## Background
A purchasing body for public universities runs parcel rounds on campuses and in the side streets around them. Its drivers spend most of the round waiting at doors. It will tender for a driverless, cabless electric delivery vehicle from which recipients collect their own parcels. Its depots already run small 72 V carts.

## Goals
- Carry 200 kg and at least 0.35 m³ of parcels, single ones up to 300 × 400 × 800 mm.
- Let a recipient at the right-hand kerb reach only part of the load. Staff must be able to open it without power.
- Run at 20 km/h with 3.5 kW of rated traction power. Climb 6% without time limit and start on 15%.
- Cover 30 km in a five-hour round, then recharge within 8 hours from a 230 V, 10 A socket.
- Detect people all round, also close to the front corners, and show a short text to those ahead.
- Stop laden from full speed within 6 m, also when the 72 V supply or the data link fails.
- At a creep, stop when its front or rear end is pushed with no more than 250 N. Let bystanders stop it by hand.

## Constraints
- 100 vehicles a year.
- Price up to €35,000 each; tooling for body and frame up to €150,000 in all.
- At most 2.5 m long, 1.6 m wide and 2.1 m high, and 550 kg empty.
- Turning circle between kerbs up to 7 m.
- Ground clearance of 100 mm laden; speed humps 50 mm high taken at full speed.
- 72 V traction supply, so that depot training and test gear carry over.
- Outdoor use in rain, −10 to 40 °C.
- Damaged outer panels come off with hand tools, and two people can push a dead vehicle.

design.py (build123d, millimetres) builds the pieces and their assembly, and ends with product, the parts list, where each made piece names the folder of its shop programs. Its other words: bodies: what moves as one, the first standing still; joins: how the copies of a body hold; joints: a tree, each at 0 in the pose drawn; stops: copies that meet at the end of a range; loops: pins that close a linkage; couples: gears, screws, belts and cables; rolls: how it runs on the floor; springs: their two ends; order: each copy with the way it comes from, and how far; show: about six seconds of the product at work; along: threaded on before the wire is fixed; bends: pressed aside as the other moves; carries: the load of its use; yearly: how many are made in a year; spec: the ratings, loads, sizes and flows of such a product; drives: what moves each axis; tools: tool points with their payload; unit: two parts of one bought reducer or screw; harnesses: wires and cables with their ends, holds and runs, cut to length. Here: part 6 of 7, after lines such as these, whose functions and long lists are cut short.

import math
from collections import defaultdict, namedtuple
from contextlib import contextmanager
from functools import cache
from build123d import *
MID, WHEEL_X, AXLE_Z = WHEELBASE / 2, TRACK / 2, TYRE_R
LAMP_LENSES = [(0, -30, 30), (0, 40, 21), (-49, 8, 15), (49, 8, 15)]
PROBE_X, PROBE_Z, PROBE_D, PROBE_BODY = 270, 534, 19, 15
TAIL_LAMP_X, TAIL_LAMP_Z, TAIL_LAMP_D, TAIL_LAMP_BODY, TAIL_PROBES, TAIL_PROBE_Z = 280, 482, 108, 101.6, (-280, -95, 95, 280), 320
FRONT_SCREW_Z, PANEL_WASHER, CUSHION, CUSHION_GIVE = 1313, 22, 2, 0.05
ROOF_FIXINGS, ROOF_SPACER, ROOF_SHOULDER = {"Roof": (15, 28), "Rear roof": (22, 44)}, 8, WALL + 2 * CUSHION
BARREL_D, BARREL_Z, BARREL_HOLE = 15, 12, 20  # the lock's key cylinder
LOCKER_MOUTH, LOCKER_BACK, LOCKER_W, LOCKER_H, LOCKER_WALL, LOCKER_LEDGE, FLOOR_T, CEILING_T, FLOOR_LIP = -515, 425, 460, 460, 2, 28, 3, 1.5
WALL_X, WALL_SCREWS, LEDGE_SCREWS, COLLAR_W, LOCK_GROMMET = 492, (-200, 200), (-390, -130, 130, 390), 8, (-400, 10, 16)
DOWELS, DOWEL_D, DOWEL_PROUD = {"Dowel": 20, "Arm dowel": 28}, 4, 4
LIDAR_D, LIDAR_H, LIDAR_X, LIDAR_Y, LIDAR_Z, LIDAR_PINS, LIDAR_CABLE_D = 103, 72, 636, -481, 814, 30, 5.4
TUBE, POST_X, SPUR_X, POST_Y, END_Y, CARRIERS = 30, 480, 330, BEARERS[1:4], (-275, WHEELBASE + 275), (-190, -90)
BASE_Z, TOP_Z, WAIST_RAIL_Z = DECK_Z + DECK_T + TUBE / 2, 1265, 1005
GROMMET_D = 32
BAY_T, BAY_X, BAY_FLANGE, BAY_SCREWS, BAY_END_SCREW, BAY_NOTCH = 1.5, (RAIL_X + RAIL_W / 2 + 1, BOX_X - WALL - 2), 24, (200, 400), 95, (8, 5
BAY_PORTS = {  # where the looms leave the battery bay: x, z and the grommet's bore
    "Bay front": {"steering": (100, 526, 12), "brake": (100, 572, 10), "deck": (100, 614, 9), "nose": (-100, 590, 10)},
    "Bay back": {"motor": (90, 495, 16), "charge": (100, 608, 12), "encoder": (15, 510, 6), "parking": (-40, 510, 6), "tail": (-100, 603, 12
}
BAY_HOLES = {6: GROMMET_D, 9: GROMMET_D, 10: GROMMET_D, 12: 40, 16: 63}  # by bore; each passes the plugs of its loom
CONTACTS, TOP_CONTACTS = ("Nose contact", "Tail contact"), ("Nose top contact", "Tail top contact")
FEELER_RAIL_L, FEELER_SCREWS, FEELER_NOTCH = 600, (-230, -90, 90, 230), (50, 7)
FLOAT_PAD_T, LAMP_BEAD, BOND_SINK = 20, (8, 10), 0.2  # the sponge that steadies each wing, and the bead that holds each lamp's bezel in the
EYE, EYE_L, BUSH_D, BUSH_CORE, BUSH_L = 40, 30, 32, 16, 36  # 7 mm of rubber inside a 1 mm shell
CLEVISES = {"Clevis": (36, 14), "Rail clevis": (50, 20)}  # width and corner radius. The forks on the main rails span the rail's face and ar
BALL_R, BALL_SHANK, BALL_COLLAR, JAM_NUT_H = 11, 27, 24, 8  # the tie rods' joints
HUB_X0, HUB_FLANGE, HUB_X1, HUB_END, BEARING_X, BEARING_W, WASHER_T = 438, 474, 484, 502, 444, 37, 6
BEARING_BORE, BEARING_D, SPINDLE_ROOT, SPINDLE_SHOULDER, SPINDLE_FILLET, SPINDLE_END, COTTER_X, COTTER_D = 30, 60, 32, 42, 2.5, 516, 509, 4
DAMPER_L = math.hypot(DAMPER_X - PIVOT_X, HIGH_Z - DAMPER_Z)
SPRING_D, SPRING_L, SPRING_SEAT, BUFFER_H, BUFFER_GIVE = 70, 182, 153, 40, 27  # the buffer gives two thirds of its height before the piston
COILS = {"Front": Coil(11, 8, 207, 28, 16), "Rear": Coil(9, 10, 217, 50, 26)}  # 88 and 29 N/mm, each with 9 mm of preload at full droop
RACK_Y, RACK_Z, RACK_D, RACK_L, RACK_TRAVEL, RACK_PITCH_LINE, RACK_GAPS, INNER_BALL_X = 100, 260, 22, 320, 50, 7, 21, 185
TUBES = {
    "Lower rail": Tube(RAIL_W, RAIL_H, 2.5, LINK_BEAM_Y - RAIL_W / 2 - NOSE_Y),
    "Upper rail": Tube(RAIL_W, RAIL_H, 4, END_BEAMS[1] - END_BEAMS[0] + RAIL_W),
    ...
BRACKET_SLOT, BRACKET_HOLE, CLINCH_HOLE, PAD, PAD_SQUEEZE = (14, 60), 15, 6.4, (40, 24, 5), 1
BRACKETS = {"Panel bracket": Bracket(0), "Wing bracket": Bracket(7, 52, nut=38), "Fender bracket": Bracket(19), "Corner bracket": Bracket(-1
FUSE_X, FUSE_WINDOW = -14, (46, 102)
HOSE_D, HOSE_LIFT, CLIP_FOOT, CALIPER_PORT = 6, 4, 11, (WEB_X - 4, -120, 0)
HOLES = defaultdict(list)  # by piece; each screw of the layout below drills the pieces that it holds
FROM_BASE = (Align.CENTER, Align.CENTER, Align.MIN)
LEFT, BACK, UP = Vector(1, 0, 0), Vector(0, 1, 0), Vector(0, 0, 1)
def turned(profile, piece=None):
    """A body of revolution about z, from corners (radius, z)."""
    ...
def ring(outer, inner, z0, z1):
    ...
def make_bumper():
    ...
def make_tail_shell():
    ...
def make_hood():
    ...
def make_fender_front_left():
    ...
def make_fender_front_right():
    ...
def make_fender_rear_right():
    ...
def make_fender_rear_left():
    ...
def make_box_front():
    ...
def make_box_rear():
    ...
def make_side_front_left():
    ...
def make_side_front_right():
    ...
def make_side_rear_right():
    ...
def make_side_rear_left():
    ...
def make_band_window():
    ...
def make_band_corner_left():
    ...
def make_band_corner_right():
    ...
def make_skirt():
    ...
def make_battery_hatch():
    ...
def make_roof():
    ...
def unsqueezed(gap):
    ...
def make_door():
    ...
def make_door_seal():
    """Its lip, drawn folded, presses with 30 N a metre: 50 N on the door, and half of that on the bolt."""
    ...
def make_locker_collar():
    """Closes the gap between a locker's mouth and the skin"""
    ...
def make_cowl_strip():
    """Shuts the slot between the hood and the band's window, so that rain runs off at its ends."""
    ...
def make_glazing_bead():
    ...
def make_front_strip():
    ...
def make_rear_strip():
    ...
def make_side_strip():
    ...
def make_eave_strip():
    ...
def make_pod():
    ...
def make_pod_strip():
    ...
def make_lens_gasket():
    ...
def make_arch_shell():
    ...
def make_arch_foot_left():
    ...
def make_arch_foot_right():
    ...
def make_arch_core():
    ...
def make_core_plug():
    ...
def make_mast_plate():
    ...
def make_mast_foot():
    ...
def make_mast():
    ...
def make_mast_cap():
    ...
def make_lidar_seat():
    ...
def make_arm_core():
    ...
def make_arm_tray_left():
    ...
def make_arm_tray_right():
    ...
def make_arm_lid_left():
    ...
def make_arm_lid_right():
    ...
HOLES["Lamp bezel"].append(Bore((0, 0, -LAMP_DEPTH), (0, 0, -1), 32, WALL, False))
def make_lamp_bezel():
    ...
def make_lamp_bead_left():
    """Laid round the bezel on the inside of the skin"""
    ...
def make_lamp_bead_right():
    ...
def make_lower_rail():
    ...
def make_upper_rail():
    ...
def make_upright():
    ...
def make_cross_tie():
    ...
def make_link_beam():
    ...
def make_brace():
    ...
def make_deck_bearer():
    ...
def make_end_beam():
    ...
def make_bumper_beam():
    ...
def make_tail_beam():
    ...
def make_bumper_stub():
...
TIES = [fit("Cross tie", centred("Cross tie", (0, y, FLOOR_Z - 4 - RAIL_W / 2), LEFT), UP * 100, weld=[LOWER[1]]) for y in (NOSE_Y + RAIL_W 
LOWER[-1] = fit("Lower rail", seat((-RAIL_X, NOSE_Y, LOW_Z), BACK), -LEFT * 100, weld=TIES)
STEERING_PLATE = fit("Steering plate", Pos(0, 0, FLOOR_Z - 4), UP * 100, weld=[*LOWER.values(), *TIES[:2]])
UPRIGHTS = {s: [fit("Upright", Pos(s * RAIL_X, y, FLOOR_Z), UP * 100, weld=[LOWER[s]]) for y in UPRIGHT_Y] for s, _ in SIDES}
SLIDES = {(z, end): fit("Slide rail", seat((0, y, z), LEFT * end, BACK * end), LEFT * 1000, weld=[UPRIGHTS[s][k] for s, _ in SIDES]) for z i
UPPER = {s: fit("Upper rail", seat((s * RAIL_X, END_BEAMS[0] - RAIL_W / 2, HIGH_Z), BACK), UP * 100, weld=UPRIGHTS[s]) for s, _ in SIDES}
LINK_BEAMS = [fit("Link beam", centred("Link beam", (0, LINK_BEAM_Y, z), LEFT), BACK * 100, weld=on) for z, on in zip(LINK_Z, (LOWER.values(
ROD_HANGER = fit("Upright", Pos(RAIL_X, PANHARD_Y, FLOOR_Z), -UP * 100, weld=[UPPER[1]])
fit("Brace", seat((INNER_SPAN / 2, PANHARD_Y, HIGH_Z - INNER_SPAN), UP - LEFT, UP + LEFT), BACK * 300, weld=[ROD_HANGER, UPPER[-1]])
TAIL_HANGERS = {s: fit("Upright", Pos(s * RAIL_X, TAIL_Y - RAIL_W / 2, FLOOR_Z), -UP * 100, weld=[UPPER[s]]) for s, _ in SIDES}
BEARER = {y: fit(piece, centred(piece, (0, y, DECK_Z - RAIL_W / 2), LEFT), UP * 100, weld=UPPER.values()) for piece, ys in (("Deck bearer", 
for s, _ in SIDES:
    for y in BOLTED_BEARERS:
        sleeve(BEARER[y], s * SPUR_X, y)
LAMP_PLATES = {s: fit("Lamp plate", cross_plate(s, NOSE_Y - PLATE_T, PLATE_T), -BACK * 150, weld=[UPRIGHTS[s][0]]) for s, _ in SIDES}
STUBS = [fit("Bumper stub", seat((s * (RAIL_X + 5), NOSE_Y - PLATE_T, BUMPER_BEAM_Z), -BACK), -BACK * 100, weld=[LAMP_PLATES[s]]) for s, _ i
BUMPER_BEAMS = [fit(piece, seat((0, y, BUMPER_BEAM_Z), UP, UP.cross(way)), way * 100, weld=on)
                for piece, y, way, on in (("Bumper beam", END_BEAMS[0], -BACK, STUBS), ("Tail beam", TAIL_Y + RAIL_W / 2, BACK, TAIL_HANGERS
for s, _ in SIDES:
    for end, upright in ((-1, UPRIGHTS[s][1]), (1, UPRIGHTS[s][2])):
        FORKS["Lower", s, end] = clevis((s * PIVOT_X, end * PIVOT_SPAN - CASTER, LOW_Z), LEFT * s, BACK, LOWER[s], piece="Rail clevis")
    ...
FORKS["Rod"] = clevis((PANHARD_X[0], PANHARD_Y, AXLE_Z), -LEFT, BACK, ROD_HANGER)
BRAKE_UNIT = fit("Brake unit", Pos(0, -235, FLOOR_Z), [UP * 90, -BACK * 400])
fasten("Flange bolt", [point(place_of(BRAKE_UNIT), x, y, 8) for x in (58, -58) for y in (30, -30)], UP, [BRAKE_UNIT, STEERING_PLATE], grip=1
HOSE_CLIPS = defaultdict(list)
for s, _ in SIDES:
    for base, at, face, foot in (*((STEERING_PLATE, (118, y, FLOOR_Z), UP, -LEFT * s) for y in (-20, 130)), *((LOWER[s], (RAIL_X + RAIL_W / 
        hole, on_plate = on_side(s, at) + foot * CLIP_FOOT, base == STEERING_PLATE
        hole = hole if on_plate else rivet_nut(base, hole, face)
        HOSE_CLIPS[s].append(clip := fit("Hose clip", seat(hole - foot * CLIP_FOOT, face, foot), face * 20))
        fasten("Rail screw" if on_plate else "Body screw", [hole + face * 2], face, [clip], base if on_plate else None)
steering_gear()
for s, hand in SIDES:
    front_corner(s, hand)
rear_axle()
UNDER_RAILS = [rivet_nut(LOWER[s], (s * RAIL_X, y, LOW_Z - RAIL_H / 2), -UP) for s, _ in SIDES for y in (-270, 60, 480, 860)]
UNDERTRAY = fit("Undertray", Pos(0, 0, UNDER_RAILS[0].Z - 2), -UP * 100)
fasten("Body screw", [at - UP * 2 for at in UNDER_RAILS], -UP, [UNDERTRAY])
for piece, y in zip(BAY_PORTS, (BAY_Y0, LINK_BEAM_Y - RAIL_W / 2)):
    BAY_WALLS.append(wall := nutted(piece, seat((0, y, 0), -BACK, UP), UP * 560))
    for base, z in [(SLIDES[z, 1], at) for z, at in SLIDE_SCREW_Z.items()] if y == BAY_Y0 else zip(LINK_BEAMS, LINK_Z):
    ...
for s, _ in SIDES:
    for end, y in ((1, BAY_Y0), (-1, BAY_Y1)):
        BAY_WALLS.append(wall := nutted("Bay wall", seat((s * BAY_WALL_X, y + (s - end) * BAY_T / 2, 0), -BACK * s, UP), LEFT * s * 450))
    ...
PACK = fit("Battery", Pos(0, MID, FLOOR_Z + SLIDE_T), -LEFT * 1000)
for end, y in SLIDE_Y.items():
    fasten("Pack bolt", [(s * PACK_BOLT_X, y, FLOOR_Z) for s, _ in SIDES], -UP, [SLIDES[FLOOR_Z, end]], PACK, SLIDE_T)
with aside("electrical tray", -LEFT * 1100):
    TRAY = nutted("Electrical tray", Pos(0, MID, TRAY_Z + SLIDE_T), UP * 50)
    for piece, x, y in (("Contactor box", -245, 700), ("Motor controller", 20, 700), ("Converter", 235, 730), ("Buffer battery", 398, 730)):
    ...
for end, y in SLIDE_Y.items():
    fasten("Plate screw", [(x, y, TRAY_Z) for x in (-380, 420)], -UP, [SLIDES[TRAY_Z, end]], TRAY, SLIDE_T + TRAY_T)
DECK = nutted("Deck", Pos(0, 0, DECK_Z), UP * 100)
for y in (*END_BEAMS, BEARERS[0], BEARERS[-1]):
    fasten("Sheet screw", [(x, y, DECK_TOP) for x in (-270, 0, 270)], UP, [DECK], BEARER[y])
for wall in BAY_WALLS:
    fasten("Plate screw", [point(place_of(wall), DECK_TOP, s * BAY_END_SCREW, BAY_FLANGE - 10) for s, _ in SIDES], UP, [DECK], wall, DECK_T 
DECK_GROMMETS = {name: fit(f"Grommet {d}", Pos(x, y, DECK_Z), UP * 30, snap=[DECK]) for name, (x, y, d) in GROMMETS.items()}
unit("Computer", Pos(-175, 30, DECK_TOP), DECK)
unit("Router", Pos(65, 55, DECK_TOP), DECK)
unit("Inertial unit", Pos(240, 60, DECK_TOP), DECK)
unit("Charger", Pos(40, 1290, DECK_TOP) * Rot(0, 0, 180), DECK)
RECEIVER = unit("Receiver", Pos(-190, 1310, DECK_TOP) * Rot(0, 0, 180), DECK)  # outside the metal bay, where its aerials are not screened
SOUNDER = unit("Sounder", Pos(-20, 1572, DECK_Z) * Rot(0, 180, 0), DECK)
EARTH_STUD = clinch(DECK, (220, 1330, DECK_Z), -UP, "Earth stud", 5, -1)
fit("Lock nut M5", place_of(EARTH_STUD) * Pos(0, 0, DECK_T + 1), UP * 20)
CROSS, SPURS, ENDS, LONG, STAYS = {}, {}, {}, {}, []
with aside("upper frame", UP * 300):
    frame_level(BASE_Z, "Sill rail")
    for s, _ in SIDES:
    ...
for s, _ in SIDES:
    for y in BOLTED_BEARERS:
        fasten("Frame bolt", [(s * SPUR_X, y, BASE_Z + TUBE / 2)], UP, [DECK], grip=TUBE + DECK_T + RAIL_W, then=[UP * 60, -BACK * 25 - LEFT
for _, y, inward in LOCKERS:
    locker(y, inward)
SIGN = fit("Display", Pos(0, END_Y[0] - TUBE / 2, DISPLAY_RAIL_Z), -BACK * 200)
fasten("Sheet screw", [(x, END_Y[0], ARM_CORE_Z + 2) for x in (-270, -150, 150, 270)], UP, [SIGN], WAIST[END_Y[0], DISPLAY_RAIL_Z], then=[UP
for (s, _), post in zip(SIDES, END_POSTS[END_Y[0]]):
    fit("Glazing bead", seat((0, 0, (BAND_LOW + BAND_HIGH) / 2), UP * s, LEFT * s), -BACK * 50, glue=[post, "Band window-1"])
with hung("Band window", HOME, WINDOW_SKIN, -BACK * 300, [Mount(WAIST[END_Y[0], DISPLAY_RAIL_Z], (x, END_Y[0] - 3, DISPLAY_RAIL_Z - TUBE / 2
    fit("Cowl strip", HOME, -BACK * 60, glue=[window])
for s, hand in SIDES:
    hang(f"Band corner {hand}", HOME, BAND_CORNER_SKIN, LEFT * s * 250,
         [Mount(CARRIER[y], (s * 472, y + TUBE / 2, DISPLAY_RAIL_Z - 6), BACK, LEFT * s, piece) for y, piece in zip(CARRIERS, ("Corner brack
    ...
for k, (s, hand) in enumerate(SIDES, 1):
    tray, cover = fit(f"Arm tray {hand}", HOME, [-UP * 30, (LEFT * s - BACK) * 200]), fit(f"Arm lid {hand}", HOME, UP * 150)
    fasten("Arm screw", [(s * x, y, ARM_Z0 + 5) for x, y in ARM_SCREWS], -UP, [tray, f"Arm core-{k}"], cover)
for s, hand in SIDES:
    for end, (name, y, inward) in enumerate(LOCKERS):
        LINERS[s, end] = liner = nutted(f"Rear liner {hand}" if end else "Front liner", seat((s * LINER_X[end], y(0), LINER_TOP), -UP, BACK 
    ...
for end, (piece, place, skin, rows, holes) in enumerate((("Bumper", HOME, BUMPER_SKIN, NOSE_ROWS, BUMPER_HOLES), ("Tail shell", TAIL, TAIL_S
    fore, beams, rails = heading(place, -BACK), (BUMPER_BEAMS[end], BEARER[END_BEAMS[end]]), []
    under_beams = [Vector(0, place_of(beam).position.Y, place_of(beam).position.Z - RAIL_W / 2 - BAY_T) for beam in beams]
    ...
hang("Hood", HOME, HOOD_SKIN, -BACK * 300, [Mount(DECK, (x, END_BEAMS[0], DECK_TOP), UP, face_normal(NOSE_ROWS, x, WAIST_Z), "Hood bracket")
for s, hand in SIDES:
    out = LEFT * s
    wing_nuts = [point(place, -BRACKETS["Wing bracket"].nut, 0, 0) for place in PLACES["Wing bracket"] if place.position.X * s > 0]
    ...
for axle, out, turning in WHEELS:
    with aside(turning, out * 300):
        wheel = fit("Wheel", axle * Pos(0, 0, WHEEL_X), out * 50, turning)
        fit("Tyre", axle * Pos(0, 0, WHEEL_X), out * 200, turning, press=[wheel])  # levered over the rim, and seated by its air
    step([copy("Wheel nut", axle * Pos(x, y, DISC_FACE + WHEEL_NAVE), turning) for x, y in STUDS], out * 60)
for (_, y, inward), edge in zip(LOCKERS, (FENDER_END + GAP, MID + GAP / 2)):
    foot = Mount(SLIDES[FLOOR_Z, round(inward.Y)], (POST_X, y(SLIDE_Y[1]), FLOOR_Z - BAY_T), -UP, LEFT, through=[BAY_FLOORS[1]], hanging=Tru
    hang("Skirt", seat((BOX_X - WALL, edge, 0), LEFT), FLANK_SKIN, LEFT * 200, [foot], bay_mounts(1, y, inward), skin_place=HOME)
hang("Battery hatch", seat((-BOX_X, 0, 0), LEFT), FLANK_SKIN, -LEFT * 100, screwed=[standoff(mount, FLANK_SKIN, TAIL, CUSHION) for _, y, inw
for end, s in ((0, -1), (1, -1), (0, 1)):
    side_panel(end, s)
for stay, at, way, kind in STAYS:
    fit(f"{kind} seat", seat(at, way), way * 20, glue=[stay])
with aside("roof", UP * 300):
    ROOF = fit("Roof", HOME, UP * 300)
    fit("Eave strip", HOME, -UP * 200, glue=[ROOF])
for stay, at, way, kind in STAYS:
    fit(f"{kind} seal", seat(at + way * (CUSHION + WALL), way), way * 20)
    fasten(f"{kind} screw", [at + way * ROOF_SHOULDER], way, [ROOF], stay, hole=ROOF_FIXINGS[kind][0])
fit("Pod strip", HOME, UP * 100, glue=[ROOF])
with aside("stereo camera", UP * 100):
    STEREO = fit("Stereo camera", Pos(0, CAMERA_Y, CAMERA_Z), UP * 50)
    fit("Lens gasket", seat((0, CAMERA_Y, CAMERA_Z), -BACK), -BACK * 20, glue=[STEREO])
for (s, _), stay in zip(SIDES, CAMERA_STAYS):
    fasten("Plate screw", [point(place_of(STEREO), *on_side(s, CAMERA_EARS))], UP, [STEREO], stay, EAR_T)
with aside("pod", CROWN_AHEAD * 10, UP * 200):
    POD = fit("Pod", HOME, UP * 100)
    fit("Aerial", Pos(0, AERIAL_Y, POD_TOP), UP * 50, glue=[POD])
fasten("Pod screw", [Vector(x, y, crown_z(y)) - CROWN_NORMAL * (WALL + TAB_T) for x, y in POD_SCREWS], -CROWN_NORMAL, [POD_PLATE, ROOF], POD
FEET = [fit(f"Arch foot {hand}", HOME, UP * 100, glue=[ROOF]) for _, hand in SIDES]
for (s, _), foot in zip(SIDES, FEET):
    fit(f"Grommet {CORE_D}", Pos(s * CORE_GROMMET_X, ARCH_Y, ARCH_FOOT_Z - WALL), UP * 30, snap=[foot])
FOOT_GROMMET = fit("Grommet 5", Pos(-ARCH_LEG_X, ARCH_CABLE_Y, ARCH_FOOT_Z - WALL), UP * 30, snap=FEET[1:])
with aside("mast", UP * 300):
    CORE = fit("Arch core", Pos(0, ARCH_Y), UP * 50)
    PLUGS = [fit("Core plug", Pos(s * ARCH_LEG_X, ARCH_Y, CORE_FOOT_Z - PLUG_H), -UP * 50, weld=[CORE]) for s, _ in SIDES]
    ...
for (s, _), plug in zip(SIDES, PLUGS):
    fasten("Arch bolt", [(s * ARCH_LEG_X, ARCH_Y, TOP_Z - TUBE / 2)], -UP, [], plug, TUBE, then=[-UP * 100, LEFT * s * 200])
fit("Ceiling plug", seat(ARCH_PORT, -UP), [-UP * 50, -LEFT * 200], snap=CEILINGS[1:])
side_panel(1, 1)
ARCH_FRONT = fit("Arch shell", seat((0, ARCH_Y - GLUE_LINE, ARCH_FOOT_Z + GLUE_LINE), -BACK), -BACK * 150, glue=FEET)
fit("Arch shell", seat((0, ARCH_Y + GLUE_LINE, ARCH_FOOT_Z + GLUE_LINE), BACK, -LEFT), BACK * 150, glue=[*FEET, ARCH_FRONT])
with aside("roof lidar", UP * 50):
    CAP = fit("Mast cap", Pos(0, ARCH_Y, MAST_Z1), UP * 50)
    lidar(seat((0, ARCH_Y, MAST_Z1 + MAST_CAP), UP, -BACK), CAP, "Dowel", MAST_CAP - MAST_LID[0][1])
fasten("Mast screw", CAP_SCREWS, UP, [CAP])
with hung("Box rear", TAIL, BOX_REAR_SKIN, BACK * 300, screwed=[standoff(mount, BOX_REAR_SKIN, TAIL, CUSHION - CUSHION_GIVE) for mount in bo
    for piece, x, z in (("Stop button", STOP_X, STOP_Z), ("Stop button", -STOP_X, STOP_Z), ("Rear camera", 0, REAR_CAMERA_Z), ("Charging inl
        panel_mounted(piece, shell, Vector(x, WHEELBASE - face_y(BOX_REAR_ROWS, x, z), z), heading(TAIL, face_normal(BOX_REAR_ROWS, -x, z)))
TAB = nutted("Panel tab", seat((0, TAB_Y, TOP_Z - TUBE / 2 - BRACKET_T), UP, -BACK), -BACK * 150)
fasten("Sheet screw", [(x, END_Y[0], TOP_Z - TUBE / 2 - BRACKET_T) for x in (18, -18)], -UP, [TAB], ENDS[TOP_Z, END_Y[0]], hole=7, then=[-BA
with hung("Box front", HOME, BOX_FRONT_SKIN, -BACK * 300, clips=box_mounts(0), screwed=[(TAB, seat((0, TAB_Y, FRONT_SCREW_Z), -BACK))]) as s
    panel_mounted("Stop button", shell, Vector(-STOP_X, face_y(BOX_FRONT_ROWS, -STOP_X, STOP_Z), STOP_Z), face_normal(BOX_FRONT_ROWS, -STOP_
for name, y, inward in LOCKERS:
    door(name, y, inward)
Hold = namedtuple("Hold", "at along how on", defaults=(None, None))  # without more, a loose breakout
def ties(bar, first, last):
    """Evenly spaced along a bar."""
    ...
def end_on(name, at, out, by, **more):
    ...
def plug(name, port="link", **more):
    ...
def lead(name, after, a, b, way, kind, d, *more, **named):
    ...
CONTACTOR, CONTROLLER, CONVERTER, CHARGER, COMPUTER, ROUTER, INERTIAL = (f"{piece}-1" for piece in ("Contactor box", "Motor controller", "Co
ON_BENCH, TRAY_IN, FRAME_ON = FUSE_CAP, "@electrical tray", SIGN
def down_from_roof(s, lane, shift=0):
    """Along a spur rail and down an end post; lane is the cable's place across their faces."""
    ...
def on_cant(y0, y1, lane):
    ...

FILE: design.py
lead("Rear camera", FRAME_ON, plug("Rear camera-1"), plug(COMPUTER, "rear"),
     [(-30, 1520, 1205), (-270, 1450, 1290), *ties(SPURS[TOP_Z, -1, END_Y[1]], *((-SPUR_X, y, TOP_Z + 18) for y in (1370, 1230))), (-400, 1130, 1295), *on_cant(1070, 320, -10), (-480, 190, 1295), (-400, 80, 1280),
      *down_from_roof(-1, -9, -20), (-295, -230, 760), (-268, -150, 710)], "coax RG174", 2.8)

# One brake circuit for each axle
HOSE = f"braided PTFE brake hose {HOSE_D}x3", HOSE_D
for k, (s, hand) in enumerate(SIDES, 1):
    clips = [Hold(tuple(point(place_of(clip), 0, 0, HOSE_LIFT)), tuple(BACK), "by", clip) for clip in HOSE_CLIPS[s]]
    ways = {"front": [(s * 150, -85, 265), (s * 260, -60, 285), (s * 350, -85, 270)], "rear": [(s * 95, -135, 235), *clips[:2], (s * 120, 195, 218), (s * 180, 260, 215), *clips[2:], (s * 210, 900, 215), (s * 260, 980, 250), (s * 310, 1120, AXLE_Z)]}
    for (axle, way), y, caliper in zip(ways.items(), BRAKE_PORTS[::-1], (k, k + 2)):
        lead(f"{hand.title()} {axle} brake", UNDERTRAY, end_on(BRAKE_UNIT, (s * 26, y, 50), LEFT * s, "fitting"), end_on(f"Caliper-{caliper}", CALIPER_PORT, -LEFT, "fitting"), way, *HOSE, amps=0)


# ---- Parts list

BODY, ROOF_GREY, BLACK, ZINC = "#1f2547 paint", "#3b3b42 paint", "black paint", "zinc steel"
S235, S355, SHEET, BAR = "mild steel S235", "structural steel S355", "aluminium 5052-H32", "aluminium 6061-T6"
MADE = [
    ("ABS", BODY, ["Bumper", "Tail shell", "Hood", "Box front", "Box rear", "Skirt", "Battery hatch", *(f"{kind} {end} {hand}" for kind in ("Fender", "Side") for end in ("front", "rear") for _, hand in SIDES)]),
    ("ABS", ROOF_GREY, ["Roof", "Arch shell"]),
    ("ABS", "#0b0b0e paint", ["Band corner left", "Band corner right"]),
    ("PC", "#0b0b0e plastic", ["Band window"]),  # smoked
    ("PA12", ROOF_GREY, ["Pod", "Arch foot left", "Arch foot right"]),
    ("PA12", "#1c1c20 paint", [f"Arm {cover} {hand}" for cover in ("tray", "lid") for _, hand in SIDES]),
    ("PA12", "black plastic", ["Lock cover"]),
    ("PC-ABS V0", "black plastic", ["Board case"]),
    ("ASA", "black plastic", ["Lamp bezel"]),
    (S355, BLACK, [*TUBES, "Eye", "Apex block", "Damper seat", "Knuckle web", "Lower lug", "Upper lug", "Steering arm", *CLEVISES, "Arm core"]),
    (S235, BLACK, [*STAY_FEET, "Stay tab", "Pod plate", "Camera stay", "Short sleeve", "Long sleeve", "Slide rail", "Hinge block", "Steering plate", "Lamp plate", "Arch core", "Core plug", "Mast plate", "Door pull", "Panel tab", *BRACKETS]),
    (S235, ZINC, ["Door keeper"]),
    (SHEET, "aluminium", ["Deck", "Undertray", "Bay floor", "Bay wall", *BAY_PORTS, "Strip rail", "Bulkhead", "Divider", "Locker floor", "Floor bearer", "Locker ceiling", "Electrical tray", "Chassis lid", "Power lid"]),
    (SHEET, BLACK, ["Front liner", "Rear liner left", "Rear liner right"]),
    (SHEET, BODY, ["Door"]),
    (BAR, "aluminium", ["Rack housing", "Mast", "Mast foot", "Mast cap", "Lidar seat"]),
    ("steel C45", ZINC, ["Hub", "Tie rod"]),
    ("alloy steel 42CrMo4", "blackened steel", ["Rack", "Pinion"]),
    ("alloy steel 42CrMo4", BLACK, ["Spindle", "Anti roll bar"]),
    ("cast iron", "cast iron", ["Brake disc"]),
    ("phosphor bronze", "bronze", ["Rack bush"]),
    ("spring steel", BLACK, ["Front spring", "Rear spring"]),
    ("foam", "black rubber", ["Lens gasket", "Case seal"]),
    ("FR4", "green plastic", ["Chassis board", "Power board"]),
]


def thread(male, d, a, b, pitch=None):
    return {"male": male, "d": d, "pitch": pitch or PITCH[d], "from": list(a), "to": list(b)}


AXLE_UNIT = "rigid drive axle with 11.9:1 helical reducer and bevel differential, 30 x 62 x 16 bearings and lip seals"
TRACTION = "permanent-magnet traction motor 72 V 3.5 kW, 38 N m peak, with encoder, thermistor and spring-applied 35 N m parking brake, whose hand release latches and opens its coil's circuit"
STEERING = "electric steering gear motor 12 V 300 W, 16:1 worm, with absolute angle sensor, CAN controller (45 A peak, asleep while the bus is silent) and a stop input that shuts its gates 3 s after going dead"
HEADLAMP, LIDAR, LOCK = "7 inch LED headlamp with ring light and amber indicator, common plus, 12 V 24 W", "16-line lidar, 360 x 30 degrees, 12 V 8 W", "motor-driven slam latch 12 V 1 A, 40 N, sprung to locked, with latched-door switch and key override"
BALL_JOINT, AXIAL_JOINT, WHEEL_BEARING = "sealed angle ball joint, shank M16, stud M12", "sealed axial ball joint M12", "sealed double-row wheel bearing 30 x 60 x 37"
SWIVEL = "load-carrying suspension ball joint, tension type, 30 mm ball, flanged 42 mm press-in body, 1:8 taper stud M16, with boot"
TRACTION_SOCKET = "finger-safe IP67 100 A lever-latched socket"
BOUGHT = {  # what is ordered, its finish, its grams, and the threads that no screw of the layout gives
    "Wheel": ("cast alloy wheel 14 x 5J ET35, 4 x 100, with cap", "aluminium", 6500),
    "Tyre": ("tubeless tyre 155/50 R14", "black rubber", 5800),
    "Wheel stud": ("knurled wheel stud M12 x 1.5 x 50", ZINC, 52, thread(True, 12, (0, 0, 12), (0, 0, 50), 1.5)),
    "Wheel nut": ("wheel nut M12 x 1.5 with 60 degree cone", "blackened steel", 22, thread(False, 12, (0, 0, -6), (0, 0, 14), 1.5)),
    "Wheel bearing outer": (WHEEL_BEARING, "steel", 270),
    "Wheel bearing inner": (WHEEL_BEARING, "steel", 150),
    "Spindle washer": ("DIN 7349 thick washer 17 x 40 x 6", ZINC, 48),
    "Circlip": ("DIN 472 circlip 60 x 2", "blackened steel", 11),
    "Cotter pin": ("ISO 8752 spring pin 4 x 26", "blackened steel", 2),
    "Caliper": ("floating hydraulic brake caliper with pads for a 190 x 8 disc", "dark grey paint", 1500),
    "Pivot bush": (f"suspension bush 10 x {BUSH_D} x {BUSH_L}, 7 mm of rubber bonded between a chamfered steel core and a steel shell, for 20 degrees of twist and 7 of tilt", "black rubber", 75),
    "Damper bearing": (f"maintenance-free spherical bearing GE12, 28 kN static, with side seals and two reducing spacers for an M10 bolt, {BUSH_L} mm over them", "steel", 45),
    "Swivel socket": (SWIVEL, ZINC, 210),
    "Swivel stud": (SWIVEL, "steel", 210, thread(True, 16, *((0, 0, z) for z in SWIVEL_THREAD))),
    "Bump buffer": (f"cellular polyurethane bump buffer 34 x {BUFFER_H} for a 14 mm rod", "black rubber", 16),
    "Ball socket": (BALL_JOINT, ZINC, 160, thread(True, 16, (-17.5, 0, 0), (-BALL_SHANK - 22, 0, 0))),
    "Ball stud": (BALL_JOINT, "steel", 85, thread(True, 12, (0, 0, BALL_COLLAR), (0, 0, BALL_COLLAR + 27))),
    "Axial socket": (AXIAL_JOINT, ZINC, 140, thread(True, 12, (0, 0, RACK_L / 2 - INNER_BALL_X), (0, 0, RACK_L / 2 - INNER_BALL_X - 18))),
    "Axial stud": (AXIAL_JOINT, "steel", 85, thread(True, 12, (0, 0, BALL_SHANK), (0, 0, BALL_SHANK + 22))),
    "Rack gaiter": ("steering rack gaiter 38 to 30 mm, with its ear clips", "black rubber", 30),
    **{f"{axle} damper{part}": (f"coil-over damper {DAMPER_L:.0f} mm, stroke {coil.bump + coil.rebound} mm", *rest) for axle, coil in COILS.items()
       for part, *rest in (("", BLACK, 1000), (" rod", "chrome", 250, thread(True, 12, (0, 0, ROD_THREAD[0]), (0, 0, ROD_THREAD[1]))))},
    "Damper head": ("damper top mount M12 with spring seat", BLACK, 300, thread(False, 12, (0, 0, ROD_THREAD[0]), (0, 0, ROD_THREAD[1] + 3))),
    "Axle housing": (AXLE_UNIT, BLACK, 17000),

    "Layshaft": (AXLE_UNIT, "steel", 1400),
    "Input pinion": (AXLE_UNIT, "steel", 380),
    **{f"Half shaft {hand}": (AXLE_UNIT, "steel", grams, *(thread(True, 12, (x, y, HUB_X1), (x, y, HUB_X1 + 40), 1.5) for x, y in STUDS)) for hand, grams in (("left", 6500), ("right", 4000))},
    "Motor stator": (TRACTION, "aluminium", 12000),
    "Motor rotor": (TRACTION, "steel", 6000),
    "Brake release": (TRACTION, "red paint", 120),
    "Steering motor": (STEERING, "aluminium", 4300),
    "Steering output": (STEERING, "steel", 700),
    "Key": ("DIN 6885 parallel key 5 x 5 x 20", "steel", 4),
    "Brake unit": ("electric brake actuator 12 V 180 W with free-running ball screw, sprung 19 mm tandem master cylinder, pressure sensor, CAN controller and a stop input that applies it when dead; it sleeps a minute later, and without current its springs let the brakes go", "aluminium", 4500),
    "Battery": (f"LiFePO4 battery pack 72 V 6 kWh in a sealed steel case, with its own fuse, BMS protection, thermistors, terminated CAN and {TRACTION_SOCKET}", "dark grey paint", 65000),
    "Buffer battery": ("sealed lead-acid battery 12 V 12 Ah in a flanged holder with 50 A fuse, charge limiter and low-voltage disconnect", "black plastic", 3850),
    "Contactor box": (f"sealed 72 V distribution box with 100 A fuse, isolator, precharge, contactor, two branch fuses of 20 A, and {TRACTION_SOCKET}s", "#d8641c plastic", 2200),
    "Motor controller": (f"sealed traction motor controller 72 V 150 A with CAN, {TRACTION_SOCKET}, monitored brake output and an isolated safe-torque-off input that also drops the brake", "aluminium", 2600),
    "Converter": ("sealed isolated converter 72 V to 13.8 V, 800 W", "aluminium", 2300),
    "Charger": ("sealed on-board charger 230 V to 72 V, 1 kW, fused, with pilot input and drive-away interlock contact", "aluminium", 2400),
    "Charging inlet": ("sealed 230 V 10 A charging inlet M22 with pilot pin and cap", "black plastic", 45, thread(True, 22, (0, 0, 0), (0, 0, -14), 1.5)),
    "Receiver": ("2.4 GHz remote control receiver 12 V 1 W, with logic-level output and a safety stop relay of its own, 2 A", "black plastic", 130),
    "Computer": ("sealed driving computer 200 TOPS, 12 V 60 W", "dark grey paint", 3200),
    "Router": ("4G router with Ethernet switch and three powered lidar ports, 12 V 10 W", "dark grey paint", 800),
    "Inertial unit": ("RTK satellite and inertial navigation unit 12 V 4 W", "aluminium", 350),
    "Display": ("LED matrix display 152 x 32 at 4 mm pitch with terminated CAN, 12 V 30 W", "black plastic", 1100),
    "Lidar": (LIDAR, "aluminium", 780),
    "Lidar window": (LIDAR, "#0d2a2a plastic", 50),
    "Stereo camera": ("stereo camera, 120 mm base, USB", "black plastic", 170),
    "Rear camera": ("panel-mount fisheye camera, power over coax", "black plastic", 45, thread(True, 22, (0, 0, 0), (0, 0, -14), 1.5)),
    "Aerial": ("satellite navigation aerial with adhesive base", "white plastic", 200),
    "Headlamp": (HEADLAMP, "black plastic", 950),
    "Lamp ring": (HEADLAMP, "#fff6e6 plastic", 30),
    **{f"Lamp lens {2 * r}": (HEADLAMP, "chrome", r) for _, _, r in LAMP_LENSES},
    "Tail lamp": ("4 inch round LED tail, stop, indicator and reversing lamp, common plus, 12 V 8 W", "#b01818 plastic", 160),
    "Probe": ("ultrasonic range probe 12 V 0.3 W, with logic-level output", BODY, 18),
    "Stop button": ("22 mm emergency stop button, latching, normally closed, 12 V 6 A", "red plastic", 55, thread(True, 22, (0, 0, 0), (0, 0, -14), 1.5)),
    **{piece: (f"sealed safety contact strip {length} mm in contoured sponge, normally closed, opens at 60 N and 2 mm, 12 V 1 A", "black rubber", grams)
       for piece, length, grams in zip((*CONTACTS, *TOP_CONTACTS), (1220, 1015, FEELER_RAIL_L, FEELER_RAIL_L), (370, 240, 250, 300))},
    "Key switch": ("sealed 22 mm key switch, off and on, 12 V 3 A", "black plastic", 50, thread(True, 22, (0, 0, 0), (0, 0, -14), 1.5)),
    "Sounder": ("sealed horn and reversing sounder 12 V 3 W", "black plastic", 120),
    "Panel nut": ("panel nut M22 x 1.5", "black plastic", 3, thread(False, 22, (0, 0, 0), (0, 0, 6), 1.5)),
    "Hinge base": ("rear-mounted offset hinge 50 mm, frame half with 100 degree stop", BLACK, 48),
    "Hinge leaf": ("rear-mounted offset hinge 50 mm, bushed door half", BLACK, 50),
    "Hinge pin": ("ISO 8741 stainless grooved pin 5 x 45", "steel", 7),
    "Lock": (LOCK, ZINC, 190),
    "Lock bolt": (LOCK, "steel", 40),
    "Hose clip": ("P-clip for a 6 mm hose, 12 mm wide", ZINC, 4),
    **{piece: (f"split rubber grommet for a {GROMMET_D} mm hole, bore {piece.split()[1]}", "black rubber", 7) for piece in PLACES if piece.startswith("Grommet")},
    **{f"Bay grommet {d}": (f"split rubber grommet for a {hole} mm hole in {BAY_T} mm sheet, bore {d}", "black rubber", hole // 5) for d, hole in BAY_HOLES.items()},
    **{f"{seam} strip": ("self-adhesive EPDM sponge strip 6 x 4.2, from the roll", "black rubber", grams) for seam, grams in (("Front", 2), ("Side", 3), ("Rear", 3), ("Eave", 22))},
    "Pod strip": ("self-adhesive EPDM sponge strip 5 x 3, from the roll", "black rubber", 3),
    "Door seal": ("self-adhesive EPDM sponge lip profile 8 x 6, closing force 30 N/m, from the roll", "black rubber", 20),
    "Locker collar": ("self-adhesive EPDM sponge strip 8 x 25, from the roll", "black rubber", 48),
    "Cowl strip": ("self-adhesive EPDM sponge strip 8 x 15, from the roll", "black rubber", 11),
    "Glazing bead": ("polyurethane glazing bead 20 mm wide", "black rubber", 55),
    **{f"Lamp bead {hand}": (f"polyurethane glazing bead {LAMP_BEAD[0]} mm wide", "black rubber", 55) for _, hand in SIDES},
    "Edge trim": ("clip-on sealing trim for 1.5 mm sheet, from the roll", "black rubber", 25),
    "Wall grommet": ("split rubber grommet for a 16 mm hole in 2 mm sheet, bore 4", "black rubber", 2),
    "Barrel grommet": (f"rubber grommet for a {BARREL_HOLE} mm hole and a {BARREL_D} mm key cylinder", "black rubber", 1),
    "Ceiling plug": (f"blind rubber grommet for a {GROMMET_D} mm hole in 1.5 mm sheet", "black rubber", 6),
    "Clip stud": ("ball stud 8 mm, M5", ZINC, 5, thread(True, 5, (0, 0, 0), (0, 0, -5))),
    "Clip socket": ("bond-on rubber socket for an 8 mm ball stud, 60 N pull-off", "black rubber", 5),
    "Security screw": (f"tamper-proof button screw M5 x 12, five-lobe drive with pin, with a captive {PANEL_WASHER} mm sealing washer", "blackened steel", 7, thread(True, 5, (0, 0, 0), (0, 0, -12))),
    "Rivet nut": ("flat-head rivet nut M5", ZINC, 2, thread(False, 5, (0, 0, -4), (0, 0, -12))),
    "Probe mount": (f"rubber mounting grommet for a {PROBE_D} mm hole", BODY, 1),
    "Tail lamp mount": ("rubber mounting grommet for a 4 inch lamp", "black rubber", 12),
    "Mast socket": ("sealed M12 8-pin feed-through for a 22 mm hole", "black plastic", 35, thread(True, 22, (0, 0, 0), (0, 0, -14), 1.5)),
    "Bonding pad": ("polyurethane bonding pad 40 x 24 x 5", "black rubber", 5),
    "Float pad": (f"soft EPDM sponge pad {PAD[0]} x {PAD[1]} x {FLOAT_PAD_T}, self-adhesive on both faces", "black rubber", 3),
    **{f"{kind} {part}": order for kind, (_, washer) in ROOF_FIXINGS.items() for part, order in (
        ("screw", (f"shoulder screw M6 x 16, shoulder {ROOF_SPACER} x {ROOF_SHOULDER}, with a captive {washer} mm washer", ROOF_GREY, washer // 2, thread(True, 6, (0, 0, -ROOF_SHOULDER), (0, 0, -16)))),
        ("seal", (f"closed-cell EPDM sponge washer {ROOF_SPACER} x {washer} x {unsqueezed(CUSHION):.0f}", "black rubber", 1)),
        ("seat", (f"rubber-faced steel washer 8.4 x {washer} x {CUSHION}", ZINC, washer // 4)))},
    "Panel washer": (f"rubber-faced steel washer 5.3 x {PANEL_WASHER} x {CUSHION}", BLACK, 4),
    **{piece: (f"sealed, latching board header with flange seal, {piece.removeprefix('Header ')}-way", "black plastic", socket_size(piece.removeprefix("Header "))[0]) for piece in PLACES if piece.startswith("Header")},
    "Fuse cap": (f"snap-in rubber cover for a {FUSE_WINDOW[0]} x {FUSE_WINDOW[1]} opening", "black rubber", 25),
}
STANDARD = {**{piece: name for piece, name in SCREWS.items() if piece not in BOUGHT}, **{f"Lock nut M{d}": f"ISO7040 M{d}" for d in NUT_HEIGHTS}, "Jam nut": "ISO4035 M16", "Clinch nut": "CLINCH M5", "Earth stud": "STUD M5x12",
            "Keeper stud": "STUD M5x16", **{piece: f"ISO2338 {DOWEL_D}x{length}" for piece, length in DOWELS.items()}, **{f"Pinion {seat_} {race}": f"BEARING {size}" for seat_, size in (("foot", 6002), ("neck", 6004)) for race in ("inner", "outer")}}


def folder(piece):
    return piece.lower().replace(" ", "_")


def tapped(piece):
    return [thread(False, h.d, h.at, Vector(h.at) + Vector(h.way) * h.depth) for h in HOLES[piece] if h.tapped]


PIECES = {
    **{piece: {"folder": folder(piece), "material": material, "finish": finish} for material, finish, pieces in MADE for piece in pieces},
    **{piece: {"bought": name, "finish": finish, "grams": grams, "threads": [*threads, *tapped(piece)]} for piece, (name, finish, grams, *threads) in BOUGHT.items()},
    **{piece: {"bought": name} for piece, name in STANDARD.items()},
}
for piece, (name, finish, *_) in BOUGHT.items():
    if "rubber" in finish + name:
        PIECES[piece]["material"] = "foam" if "sponge" in name else "rubber"
PIECES["Spindle"]["threads"] = [thread(True, 16, (0, 0, SEAT_END + 2 * PITCH[16]), (0, 0, SPINDLE[-1][1]))]
PIECES["Wheel"]["inside"] = BLACK


def placed(piece, shape):
    return [place * shape for place in PLACES[piece]]


if __name__ == "__main__":
    assembly = Compound(children=[
        *placed("Lower rail", make_lower_rail()),  # Lower rail
        *placed("Cross tie", make_cross_tie()),  # Cross tie
        *placed("Steering plate", make_steering_plate()),  # Steering plate
        *placed("Upright", make_upright()),  # Upright
        *placed("Slide rail", make_slide_rail()),  # Slide rail
        *placed("Upper rail", make_upper_rail()),  # Upper rail
        *placed("Link beam", make_link_beam()),  # Link beam
        *placed("Brace", make_brace()),  # Brace
        *placed("Deck bearer", make_deck_bearer()),  # Deck bearer
        *placed("End beam", make_end_beam()),  # End beam
        *placed("Long sleeve", make_long_sleeve()),  # Long sleeve
        *placed("Lamp plate", make_lamp_plate()),  # Lamp plate
        *placed("Bumper stub", make_bumper_stub()),  # Bumper stub
        *placed("Bumper beam", make_bumper_beam()),  # Bumper beam
        *placed("Tail beam", make_tail_beam()),  # Tail beam
        *placed("Clevis", make_clevis()),  # Clevis
        *placed("Rail clevis", make_rail_clevis()),  # Rail clevis
        *placed("Brake unit", make_brake_unit()),  # Brake unit
        *placed("Flange bolt", make_screw(SCREWS["Flange bolt"])),  # Flange bolt
        *placed("Lock nut M8", make_lock_nut(8)),  # Lock nut M8
        *placed("Hose clip", make_hose_clip()),  # Hose clip
        *placed("Rail screw", make_screw(SCREWS["Rail screw"])),  # Rail screw
        *placed("Rivet nut", turned([(2.5, -12), (3.5, -12), (3.5, 0), (5, 0), (5, 1), (2.8, 1), (2.8, -4), (2.5, -4)])),  # Rivet nut
        *placed("Body screw", make_screw(SCREWS["Body screw"])),  # Body screw
        *placed("Rack housing", make_rack_housing()),  # Rack housing
        *placed("Rack bush", make_rack_bush()),  # Rack bush
        *placed("Pinion foot outer", ring(32, 20.5, 0, 9)),  # Pinion foot outer
        *placed("Pinion foot inner", ring(20.4, 15, 0, 9)),  # Pinion foot inner
        *placed("Rack", make_rack()),  # Rack
        *placed("Pinion", make_pinion()),  # Pinion
        *placed("Pinion neck outer", ring(42, 27.1, 0, 12)),  # Pinion neck outer
        *placed("Pinion neck inner", ring(27, 20, 0, 12)),  # Pinion neck inner
        *placed("Key", make_key()),  # Key
        *placed("Axial socket", make_axial_socket()),  # Axial socket
        *placed("Axial stud", ball_stud(BALL_SHANK, 22)),  # Axial stud
        *placed("Rack gaiter", make_rack_gaiter()),  # Rack gaiter
        *placed("Housing bolt", make_screw(SCREWS["Housing bolt"])),  # Housing bolt
        *placed("Steering motor", make_steering_motor()),  # Steering motor
        *placed("Steering output", make_steering_output()),  # Steering output
        *placed("Centre screw", make_screw(SCREWS["Centre screw"])),  # Centre screw
        *placed("Apex block", make_apex_block()),  # Apex block
        *placed("Lower leg", make_lower_leg()),  # Lower leg
        *placed("Eye", make_eye()),  # Eye
        *placed("Damper seat", make_damper_seat()),  # Damper seat
        *placed("Pivot bush", make_pivot_bush()),  # Pivot bush
        *placed("Swivel socket", make_swivel_socket()),  # Swivel socket
        *placed("Swivel stud", make_swivel_stud()),  # Swivel stud
        *placed("Ball socket", make_ball_socket()),  # Ball socket
        *placed("Ball stud", ball_stud(BALL_COLLAR, 27)),  # Ball stud
        *placed("Jam nut", hexagon(ACROSS_FLATS[16], JAM_NUT_H, 16)),  # Jam nut
        *placed("Pivot bolt", make_screw(SCREWS["Pivot bolt"])),  # Pivot bolt
        *placed("Lock nut M10", make_lock_nut(10)),  # Lock nut M10
        *placed("Front damper", damper_body(COILS["Front"])),  # Front damper
        *placed("Front damper rod", make_damper_rod()),  # Front damper rod
        *placed("Bump buffer", make_bump_buffer()),  # Bump buffer
        *placed("Front spring", make_front_spring()),  # Front spring
        *placed("Damper head", make_damper_head()),  # Damper head
        *placed("Damper bearing", make_damper_bearing()),  # Damper bearing
        *placed("Tie rod", make_tie_rod()),  # Tie rod
        *placed("Knuckle web", make_knuckle_web()),  # Knuckle web
        *placed("Spindle", make_spindle()),  # Spindle
        *placed("Lower lug", make_lower_lug()),  # Lower lug
        *placed("Steering arm", make_steering_arm()),  # Steering arm
        *placed("Upper lug", make_upper_lug()),  # Upper lug
        *placed("Hub", make_hub()),  # Hub
        *placed("Wheel stud", shaft([(18, -4), (12, 0), (0, 50)])),  # Wheel stud
        *placed("Wheel bearing outer", ring(BEARING_D, 44.1, 0, BEARING_W)),  # Wheel bearing outer
        *placed("Wheel bearing inner", make_wheel_bearing_inner()),  # Wheel bearing inner
        *placed("Circlip", make_circlip()),  # Circlip
        *placed("Spindle washer", ring(40, 17, 0, WASHER_T)),  # Spindle washer
        *placed("Lock nut M16", make_lock_nut(16)),  # Lock nut M16
        *placed("Cotter pin", ring(COTTER_D, 2.4, -13, 13)),  # Cotter pin
        *placed("Upper leg", make_upper_leg()),  # Upper leg
        *placed("Lock nut M12", make_lock_nut(12)),  # Lock nut M12
        *placed("Brake disc", make_brake_disc()),  # Brake disc
        *placed("Caliper", make_caliper()),  # Caliper
        *placed("Caliper bolt", make_screw(SCREWS["Caliper bolt"])),  # Caliper bolt
        *placed("Rear damper", damper_body(COILS["Rear"])),  # Rear damper
        *placed("Rear damper rod", make_damper_rod()),  # Rear damper rod
        *placed("Rear spring", make_rear_spring()),  # Rear spring
        *placed("Axle housing", make_axle_housing()),  # Axle housing
        *placed("Layshaft", make_layshaft()),  # Layshaft
        *placed("Input pinion", make_input_pinion()),  # Input pinion
        *placed("Half shaft left", make_half_shaft_left()),  # Half shaft left
        *placed("Half shaft right", make_half_shaft_right()),  # Half shaft right
        *placed("Motor stator", make_motor_stator()),  # Motor stator
        *placed("Motor rotor", make_motor_rotor()),  # Motor rotor
        *placed("Brake release", make_brake_release()),  # Brake release
        *placed("Lower link", make_lower_link()),  # Lower link
        *placed("Trailing link", make_trailing_link()),  # Trailing link
        *placed("Lateral rod", make_lateral_rod()),  # Lateral rod
        *placed("Anti roll bar", make_anti_roll_bar()),  # Anti roll bar
        *placed("Link bolt", make_screw(SCREWS["Link bolt"])),  # Link bolt
        *placed("Undertray", make_undertray()),  # Undertray
        *placed("Bay front", make_bay_front()),  # Bay front
        *placed("Bay back", make_bay_back()),  # Bay back
        *placed("Bay wall", make_bay_wall()),  # Bay wall
        *placed("Bay floor", make_bay_floor()),  # Bay floor
        *placed("Bay screw", make_screw(SCREWS["Bay screw"])),  # Bay screw
        *placed("Bay grommet 6", bay_grommet(6)),  # Bay grommet 6
        *placed("Bay grommet 9", bay_grommet(9)),  # Bay grommet 9
        *placed("Bay grommet 10", bay_grommet(10)),  # Bay grommet 10
        *placed("Bay grommet 12", bay_grommet(12)),  # Bay grommet 12
        *placed("Bay grommet 16", bay_grommet(16)),  # Bay grommet 16
        *placed("Battery", make_battery()),  # Battery
        *placed("Pack bolt", make_screw(SCREWS["Pack bolt"])),  # Pack bolt
        *placed("Electrical tray", make_electrical_tray()),  # Electrical tray
        *placed("Contactor box", boxed_unit("Contactor box")),  # Contactor box
        *placed("Clinch nut", turned([(2.5, -0.9), (CLINCH_HOLE / 2, -0.9), (CLINCH_HOLE / 2, 0), (4.35, 0), (4.35, 2), (2.5, 2)])),  # Clinch nut
        *placed("Plate screw", make_screw(SCREWS["Plate screw"])),  # Plate screw
        *placed("Motor controller", boxed_unit("Motor controller")),  # Motor controller
        *placed("Converter", boxed_unit("Converter")),  # Converter
        *placed("Buffer battery", boxed_unit("Buffer battery")),  # Buffer battery
        *placed("Receiver", boxed_unit("Receiver")),  # Receiver
        *placed("Board case", make_board_case()),  # Board case
        *placed("Board screw", make_screw(SCREWS["Board screw"])),  # Board screw
        *placed("Chassis board", make_chassis_board()),  # Chassis board
        *placed("Power board", make_power_board()),  # Power board
        *placed("Header M23 4", board_header("M23 4")),  # Header M23 4
        *placed("Header M23 6", board_header("M23 6")),  # Header M23 6
        *placed("Header Deutsch 4", board_header("Deutsch 4")),  # Header Deutsch 4
        *placed("Header Deutsch 6", board_header("Deutsch 6")),  # Header Deutsch 6
        *placed("Header Deutsch 24", board_header("Deutsch 24")),  # Header Deutsch 24
        *placed("Header Deutsch 40", board_header("Deutsch 40")),  # Header Deutsch 40
        *placed("Header Deutsch DTP 2", board_header("Deutsch DTP 2")),  # Header Deutsch DTP 2
        *placed("Header Deutsch DTP 4", board_header("Deutsch DTP 4")),  # Header Deutsch DTP 4
        *placed("Case seal", make_case_seal()),  # Case seal
        *placed("Chassis lid", make_chassis_lid()),  # Chassis lid
        *placed("Power lid", make_power_lid()),  # Power lid
        *placed("Fuse cap", make_fuse_cap()),  # Fuse cap
        *placed("Deck", make_deck()),  # Deck
        *placed("Sheet screw", make_screw(SCREWS["Sheet screw"])),  # Sheet screw
        *placed("Grommet 4", grommet(4)),  # Grommet 4
        *placed("Grommet 8", grommet(8)),  # Grommet 8
        *placed("Grommet 9", grommet(9)),  # Grommet 9
        *placed("Grommet 6", grommet(6)),  # Grommet 6
        *placed("Grommet 12", grommet(12)),  # Grommet 12
        *placed("Computer", boxed_unit("Computer")),  # Computer
        *placed("Router", boxed_unit("Router")),  # Router
        *placed("Inertial unit", boxed_unit("Inertial unit")),  # Inertial unit
        *placed("Charger", boxed_unit("Charger")),  # Charger
        *placed("Sounder", boxed_unit("Sounder")),  # Sounder
        *placed("Earth stud", shaft([(5, 0), (0, 12)])),  # Earth stud
        *placed("Lock nut M5", make_lock_nut(5)),  # Lock nut M5
        *placed("Sill rail", make_sill_rail()),  # Sill rail
        *placed("Cross rail", make_cross_rail()),  # Cross rail
        *placed("Spur rail", make_spur_rail()),  # Spur rail
        *placed("End rail", make_end_rail()),  # End rail
        *placed("Short sleeve", make_short_sleeve()),  # Short sleeve
        *placed("Side post", make_side_post()),  # Side post
        *placed("Hinge block", make_hinge_block()),  # Hinge block

        *placed("End post", make_end_post()),  # End post
        *placed("Waist rail", make_waist_rail()),  # Waist rail
        *placed("Carrier stub", make_carrier_stub()),  # Carrier stub
        *placed("Arm carrier", make_arm_carrier()),  # Arm carrier
        *placed("Cant rail", make_cant_rail()),  # Cant rail
        *placed("Arch rail", make_arch_rail()),  # Arch rail
        *placed("Stay tab", make_stay_tab()),  # Stay tab
        *placed("Roof stay nose", make_roof_stay_nose()),  # Roof stay nose
        *placed("Roof stay front", make_roof_stay_front()),  # Roof stay front
        *placed("Roof stay crest", make_roof_stay_crest()),  # Roof stay crest
        *placed("Roof stay rear", make_roof_stay_rear()),  # Roof stay rear
        *placed("Pod post", make_pod_post()),  # Pod post
        *placed("Pod plate", make_pod_plate()),  # Pod plate
        *placed("Camera arm", make_camera_arm()),  # Camera arm
        *placed("Camera stay", make_camera_stay()),  # Camera stay
        *placed("Frame bolt", make_screw(SCREWS["Frame bolt"])),  # Frame bolt
        *placed("Bulkhead", make_bulkhead()),  # Bulkhead
        *placed("Cover screw", make_screw(SCREWS["Cover screw"])),  # Cover screw
        *placed("Divider", make_divider()),  # Divider
        *placed("Wall grommet", grommet(4, LOCK_GROMMET[2], 1, LOCKER_WALL)),  # Wall grommet
        *placed("Floor bearer", make_floor_bearer()),  # Floor bearer
        *placed("Locker floor", make_locker_floor()),  # Locker floor
        *placed("Locker ceiling", make_locker_ceiling()),  # Locker ceiling
        *placed("Edge trim", make_edge_trim()),  # Edge trim
        *placed("Display", make_display()),  # Display
        *placed("Lamp bezel", make_lamp_bezel()),  # Lamp bezel
        *placed("Lamp bead left", make_lamp_bead_left()),  # Lamp bead left
        *placed("Lamp bead right", make_lamp_bead_right()),  # Lamp bead right
        *placed("Headlamp", make_headlamp()),  # Headlamp
        *placed("Lamp ring", turned([(75, -8), (84, -8), (84, 0, 3), (75, 0, 3)])),  # Lamp ring
        *placed("Lamp lens 60", lamp_lens(30)),  # Lamp lens 60
        *placed("Lamp lens 42", lamp_lens(21)),  # Lamp lens 42
        *placed("Lamp lens 30", lamp_lens(15)),  # Lamp lens 30
        *placed("Lamp screw", make_screw(SCREWS["Lamp screw"])),  # Lamp screw
        *placed("Panel bracket", make_panel_bracket()),  # Panel bracket
        *placed("Wing bracket", make_wing_bracket()),  # Wing bracket
        *placed("Fender bracket", make_fender_bracket()),  # Fender bracket
        *placed("Corner bracket", make_corner_bracket()),  # Corner bracket
        *placed("Raked bracket", make_raked_bracket()),  # Raked bracket
        *placed("Hood bracket", make_hood_bracket()),  # Hood bracket
        *placed("Panel tab", make_panel_tab()),  # Panel tab
        *placed("Panel washer", ring(PANEL_WASHER, 5.3, 0, CUSHION)),  # Panel washer
        *placed("Security screw", make_security_screw()),  # Security screw
        *placed("Clip stud", make_clip_stud()),  # Clip stud
        *placed("Clip socket", make_clip_socket()),  # Clip socket
        *placed("Bonding pad", Box(*PAD, align=FROM_BASE)),  # Bonding pad
        *placed("Float pad", Box(*PAD[:2], FLOAT_PAD_T, align=FROM_BASE)),  # Float pad
        *placed("Front liner", make_front_liner()),  # Front liner
        *placed("Rear liner left", make_rear_liner_left()),  # Rear liner left
        *placed("Rear liner right", make_rear_liner_right()),  # Rear liner right
        *placed("Wheel", make_wheel()),  # Wheel
        *placed("Tyre", make_tyre()),  # Tyre
        *placed("Wheel nut", make_wheel_nut()),  # Wheel nut
        *placed("Band window", make_band_window()),  # Band window
        *placed("Glazing bead", make_glazing_bead()),  # Glazing bead
        *placed("Cowl strip", make_cowl_strip()),  # Cowl strip
        *placed("Band corner left", make_band_corner_left()),  # Band corner left
        *placed("Arm core", make_arm_core()),  # Arm core
        *placed("Long bolt", make_screw(SCREWS["Long bolt"])),  # Long bolt
        *placed("Lidar seat", make_lidar_seat()),  # Lidar seat
        *placed("Dowel", shaft([(DOWEL_D, 0), (0, DOWELS["Dowel"])])),  # Dowel
        *placed("Arm dowel", shaft([(DOWEL_D, 0), (0, DOWELS["Arm dowel"])])),  # Arm dowel
        *placed("Lidar", make_lidar()),  # Lidar
        *placed("Lidar window", ring(LIDAR_D - 2, LIDAR_D - 8, 14, 56)),  # Lidar window
        *placed("Band corner right", make_band_corner_right()),  # Band corner right
        *placed("Arm tray left", make_arm_tray_left()),  # Arm tray left
        *placed("Arm lid left", make_arm_lid_left()),  # Arm lid left
        *placed("Arm screw", make_screw(SCREWS["Arm screw"])),  # Arm screw
        *placed("Arm tray right", make_arm_tray_right()),  # Arm tray right
        *placed("Arm lid right", make_arm_lid_right()),  # Arm lid right
        *placed("Bumper", make_bumper()),  # Bumper
        *placed("Probe mount", grommet(PROBE_BODY - 0.6, PROBE_D, 0.6)),  # Probe mount
        *placed("Probe", panel_fitting("Probe", PROBE_BODY, 3.5)),  # Probe
        *placed("Tail shell", make_tail_shell()),  # Tail shell
        *placed("Tail lamp mount", grommet(TAIL_LAMP_BODY - 1.2, TAIL_LAMP_D)),  # Tail lamp mount
        *placed("Tail lamp", panel_fitting("Tail lamp", TAIL_LAMP_BODY, 12)),  # Tail lamp
        *placed("Nose contact", make_nose_contact()),  # Nose contact
        *placed("Tail contact", make_tail_contact()),  # Tail contact
        *placed("Nose top contact", make_nose_top_contact()),  # Nose top contact
        *placed("Tail top contact", make_tail_top_contact()),  # Tail top contact
        *placed("Strip rail", make_strip_rail()),  # Strip rail
        *placed("Hood", make_hood()),  # Hood
        *placed("Fender front left", make_fender_front_left()),  # Fender front left
        *placed("Fender rear left", make_fender_rear_left()),  # Fender rear left
        *placed("Fender front right", make_fender_front_right()),  # Fender front right
        *placed("Fender rear right", make_fender_rear_right()),  # Fender rear right
        *placed("Skirt", make_skirt()),  # Skirt
        *placed("Skirt screw", make_screw(SCREWS["Skirt screw"])),  # Skirt screw
        *placed("Battery hatch", make_battery_hatch()),  # Battery hatch
        *placed("Box rear", make_box_rear()),  # Box rear
        *placed("Stop button", make_stop_button()),  # Stop button
        *placed("Panel nut", hexagon(27, 6, 22)),  # Panel nut
        *placed("Rear camera", panel_fitting("Rear camera", 22, 10, 30)),  # Rear camera
        *placed("Charging inlet", panel_fitting("Charging inlet", 22, 14, 36)),  # Charging inlet
        *placed("Key switch", panel_fitting("Key switch", 22, 8, 29)),  # Key switch
        *placed("Side front left", make_side_front_left()),  # Side front left
        *placed("Front strip", make_front_strip()),  # Front strip
        *placed("Side strip", make_side_strip()),  # Side strip
        *placed("Rear strip", make_rear_strip()),  # Rear strip
        *placed("Side rear left", make_side_rear_left()),  # Side rear left
        *placed("Side front right", make_side_front_right()),  # Side front right
        *placed("Side rear right", make_side_rear_right()),  # Side rear right
        *placed("Locker collar", make_locker_collar()),  # Locker collar
        *placed("Roof seat", roof_seat("Roof")),  # Roof seat
        *placed("Rear roof seat", roof_seat("Rear roof")),  # Rear roof seat
        *placed("Roof", make_roof()),  # Roof
        *placed("Eave strip", make_eave_strip()),  # Eave strip
        *placed("Roof seal", roof_seal("Roof")),  # Roof seal
        *placed("Rear roof seal", roof_seal("Rear roof")),  # Rear roof seal
        *placed("Roof screw", roof_screw("Roof")),  # Roof screw
        *placed("Rear roof screw", roof_screw("Rear roof")),  # Rear roof screw
        *placed("Pod screw", make_screw(SCREWS["Pod screw"])),  # Pod screw
        *placed("Foot screw", make_screw(SCREWS["Foot screw"])),  # Foot screw
        *placed("Pod strip", make_pod_strip()),  # Pod strip
        *placed("Pod", make_pod()),  # Pod
        *placed("Stereo camera", make_stereo_camera()),  # Stereo camera
        *placed("Lens gasket", make_lens_gasket()),  # Lens gasket
        *placed("Aerial", make_aerial()),  # Aerial
        *placed("Arch foot left", make_arch_foot_left()),  # Arch foot left
        *placed("Arch foot right", make_arch_foot_right()),  # Arch foot right
        *placed("Grommet 25", grommet(25)),  # Grommet 25
        *placed("Grommet 5", grommet(5)),  # Grommet 5
        *placed("Arch core", make_arch_core()),  # Arch core
        *placed("Core plug", make_core_plug()),  # Core plug
        *placed("Mast plate", make_mast_plate()),  # Mast plate
        *placed("Mast foot", make_mast_foot()),  # Mast foot
        *placed("Mast", make_mast()),  # Mast
        *placed("Mast socket", panel_fitting("Mast socket", 22, 3, 28)),  # Mast socket
        *placed("Arch bolt", make_screw(SCREWS["Arch bolt"])),  # Arch bolt
        *placed("Ceiling plug", grommet(0, t=CEILING_T)),  # Ceiling plug
        *placed("Arch shell", make_arch_shell()),  # Arch shell
        *placed("Mast cap", make_mast_cap()),  # Mast cap
        *placed("Mast screw", make_screw(SCREWS["Mast screw"])),  # Mast screw
        *placed("Box front", make_box_front()),  # Box front
        *placed("Lock", make_lock()),  # Lock
        *placed("Lock bolt", make_lock_bolt()),  # Lock bolt
        *placed("Lock cover", make_lock_cover()),  # Lock cover
        *placed("Barrel grommet", grommet(BARREL_D - 0.6, BARREL_HOLE, 0.6)),  # Barrel grommet
        *placed("Door seal", make_door_seal()),  # Door seal
        *placed("Door", make_door()),  # Door
        *placed("Door keeper", make_door_keeper()),  # Door keeper
        *placed("Door pull", make_door_pull()),  # Door pull
        *placed("Keeper stud", shaft([(5, 0), (0, 16)])),  # Keeper stud
        *placed("Hinge screw", make_screw(SCREWS["Hinge screw"])),  # Hinge screw
        *placed("Case screw", make_screw(SCREWS["Case screw"])),  # Case screw
        *placed("Hinge base", make_hinge_base()),  # Hinge base
        *placed("Hinge leaf", make_hinge_leaf()),  # Hinge leaf
        *placed("Hinge pin", Cylinder(HINGE_PIN[0] / 2, HINGE_PIN[1], align=FROM_BASE)),  # Hinge pin
    ])

REAR_WHEELS = [f"{hand} rear wheel" for _, hand in SIDES]
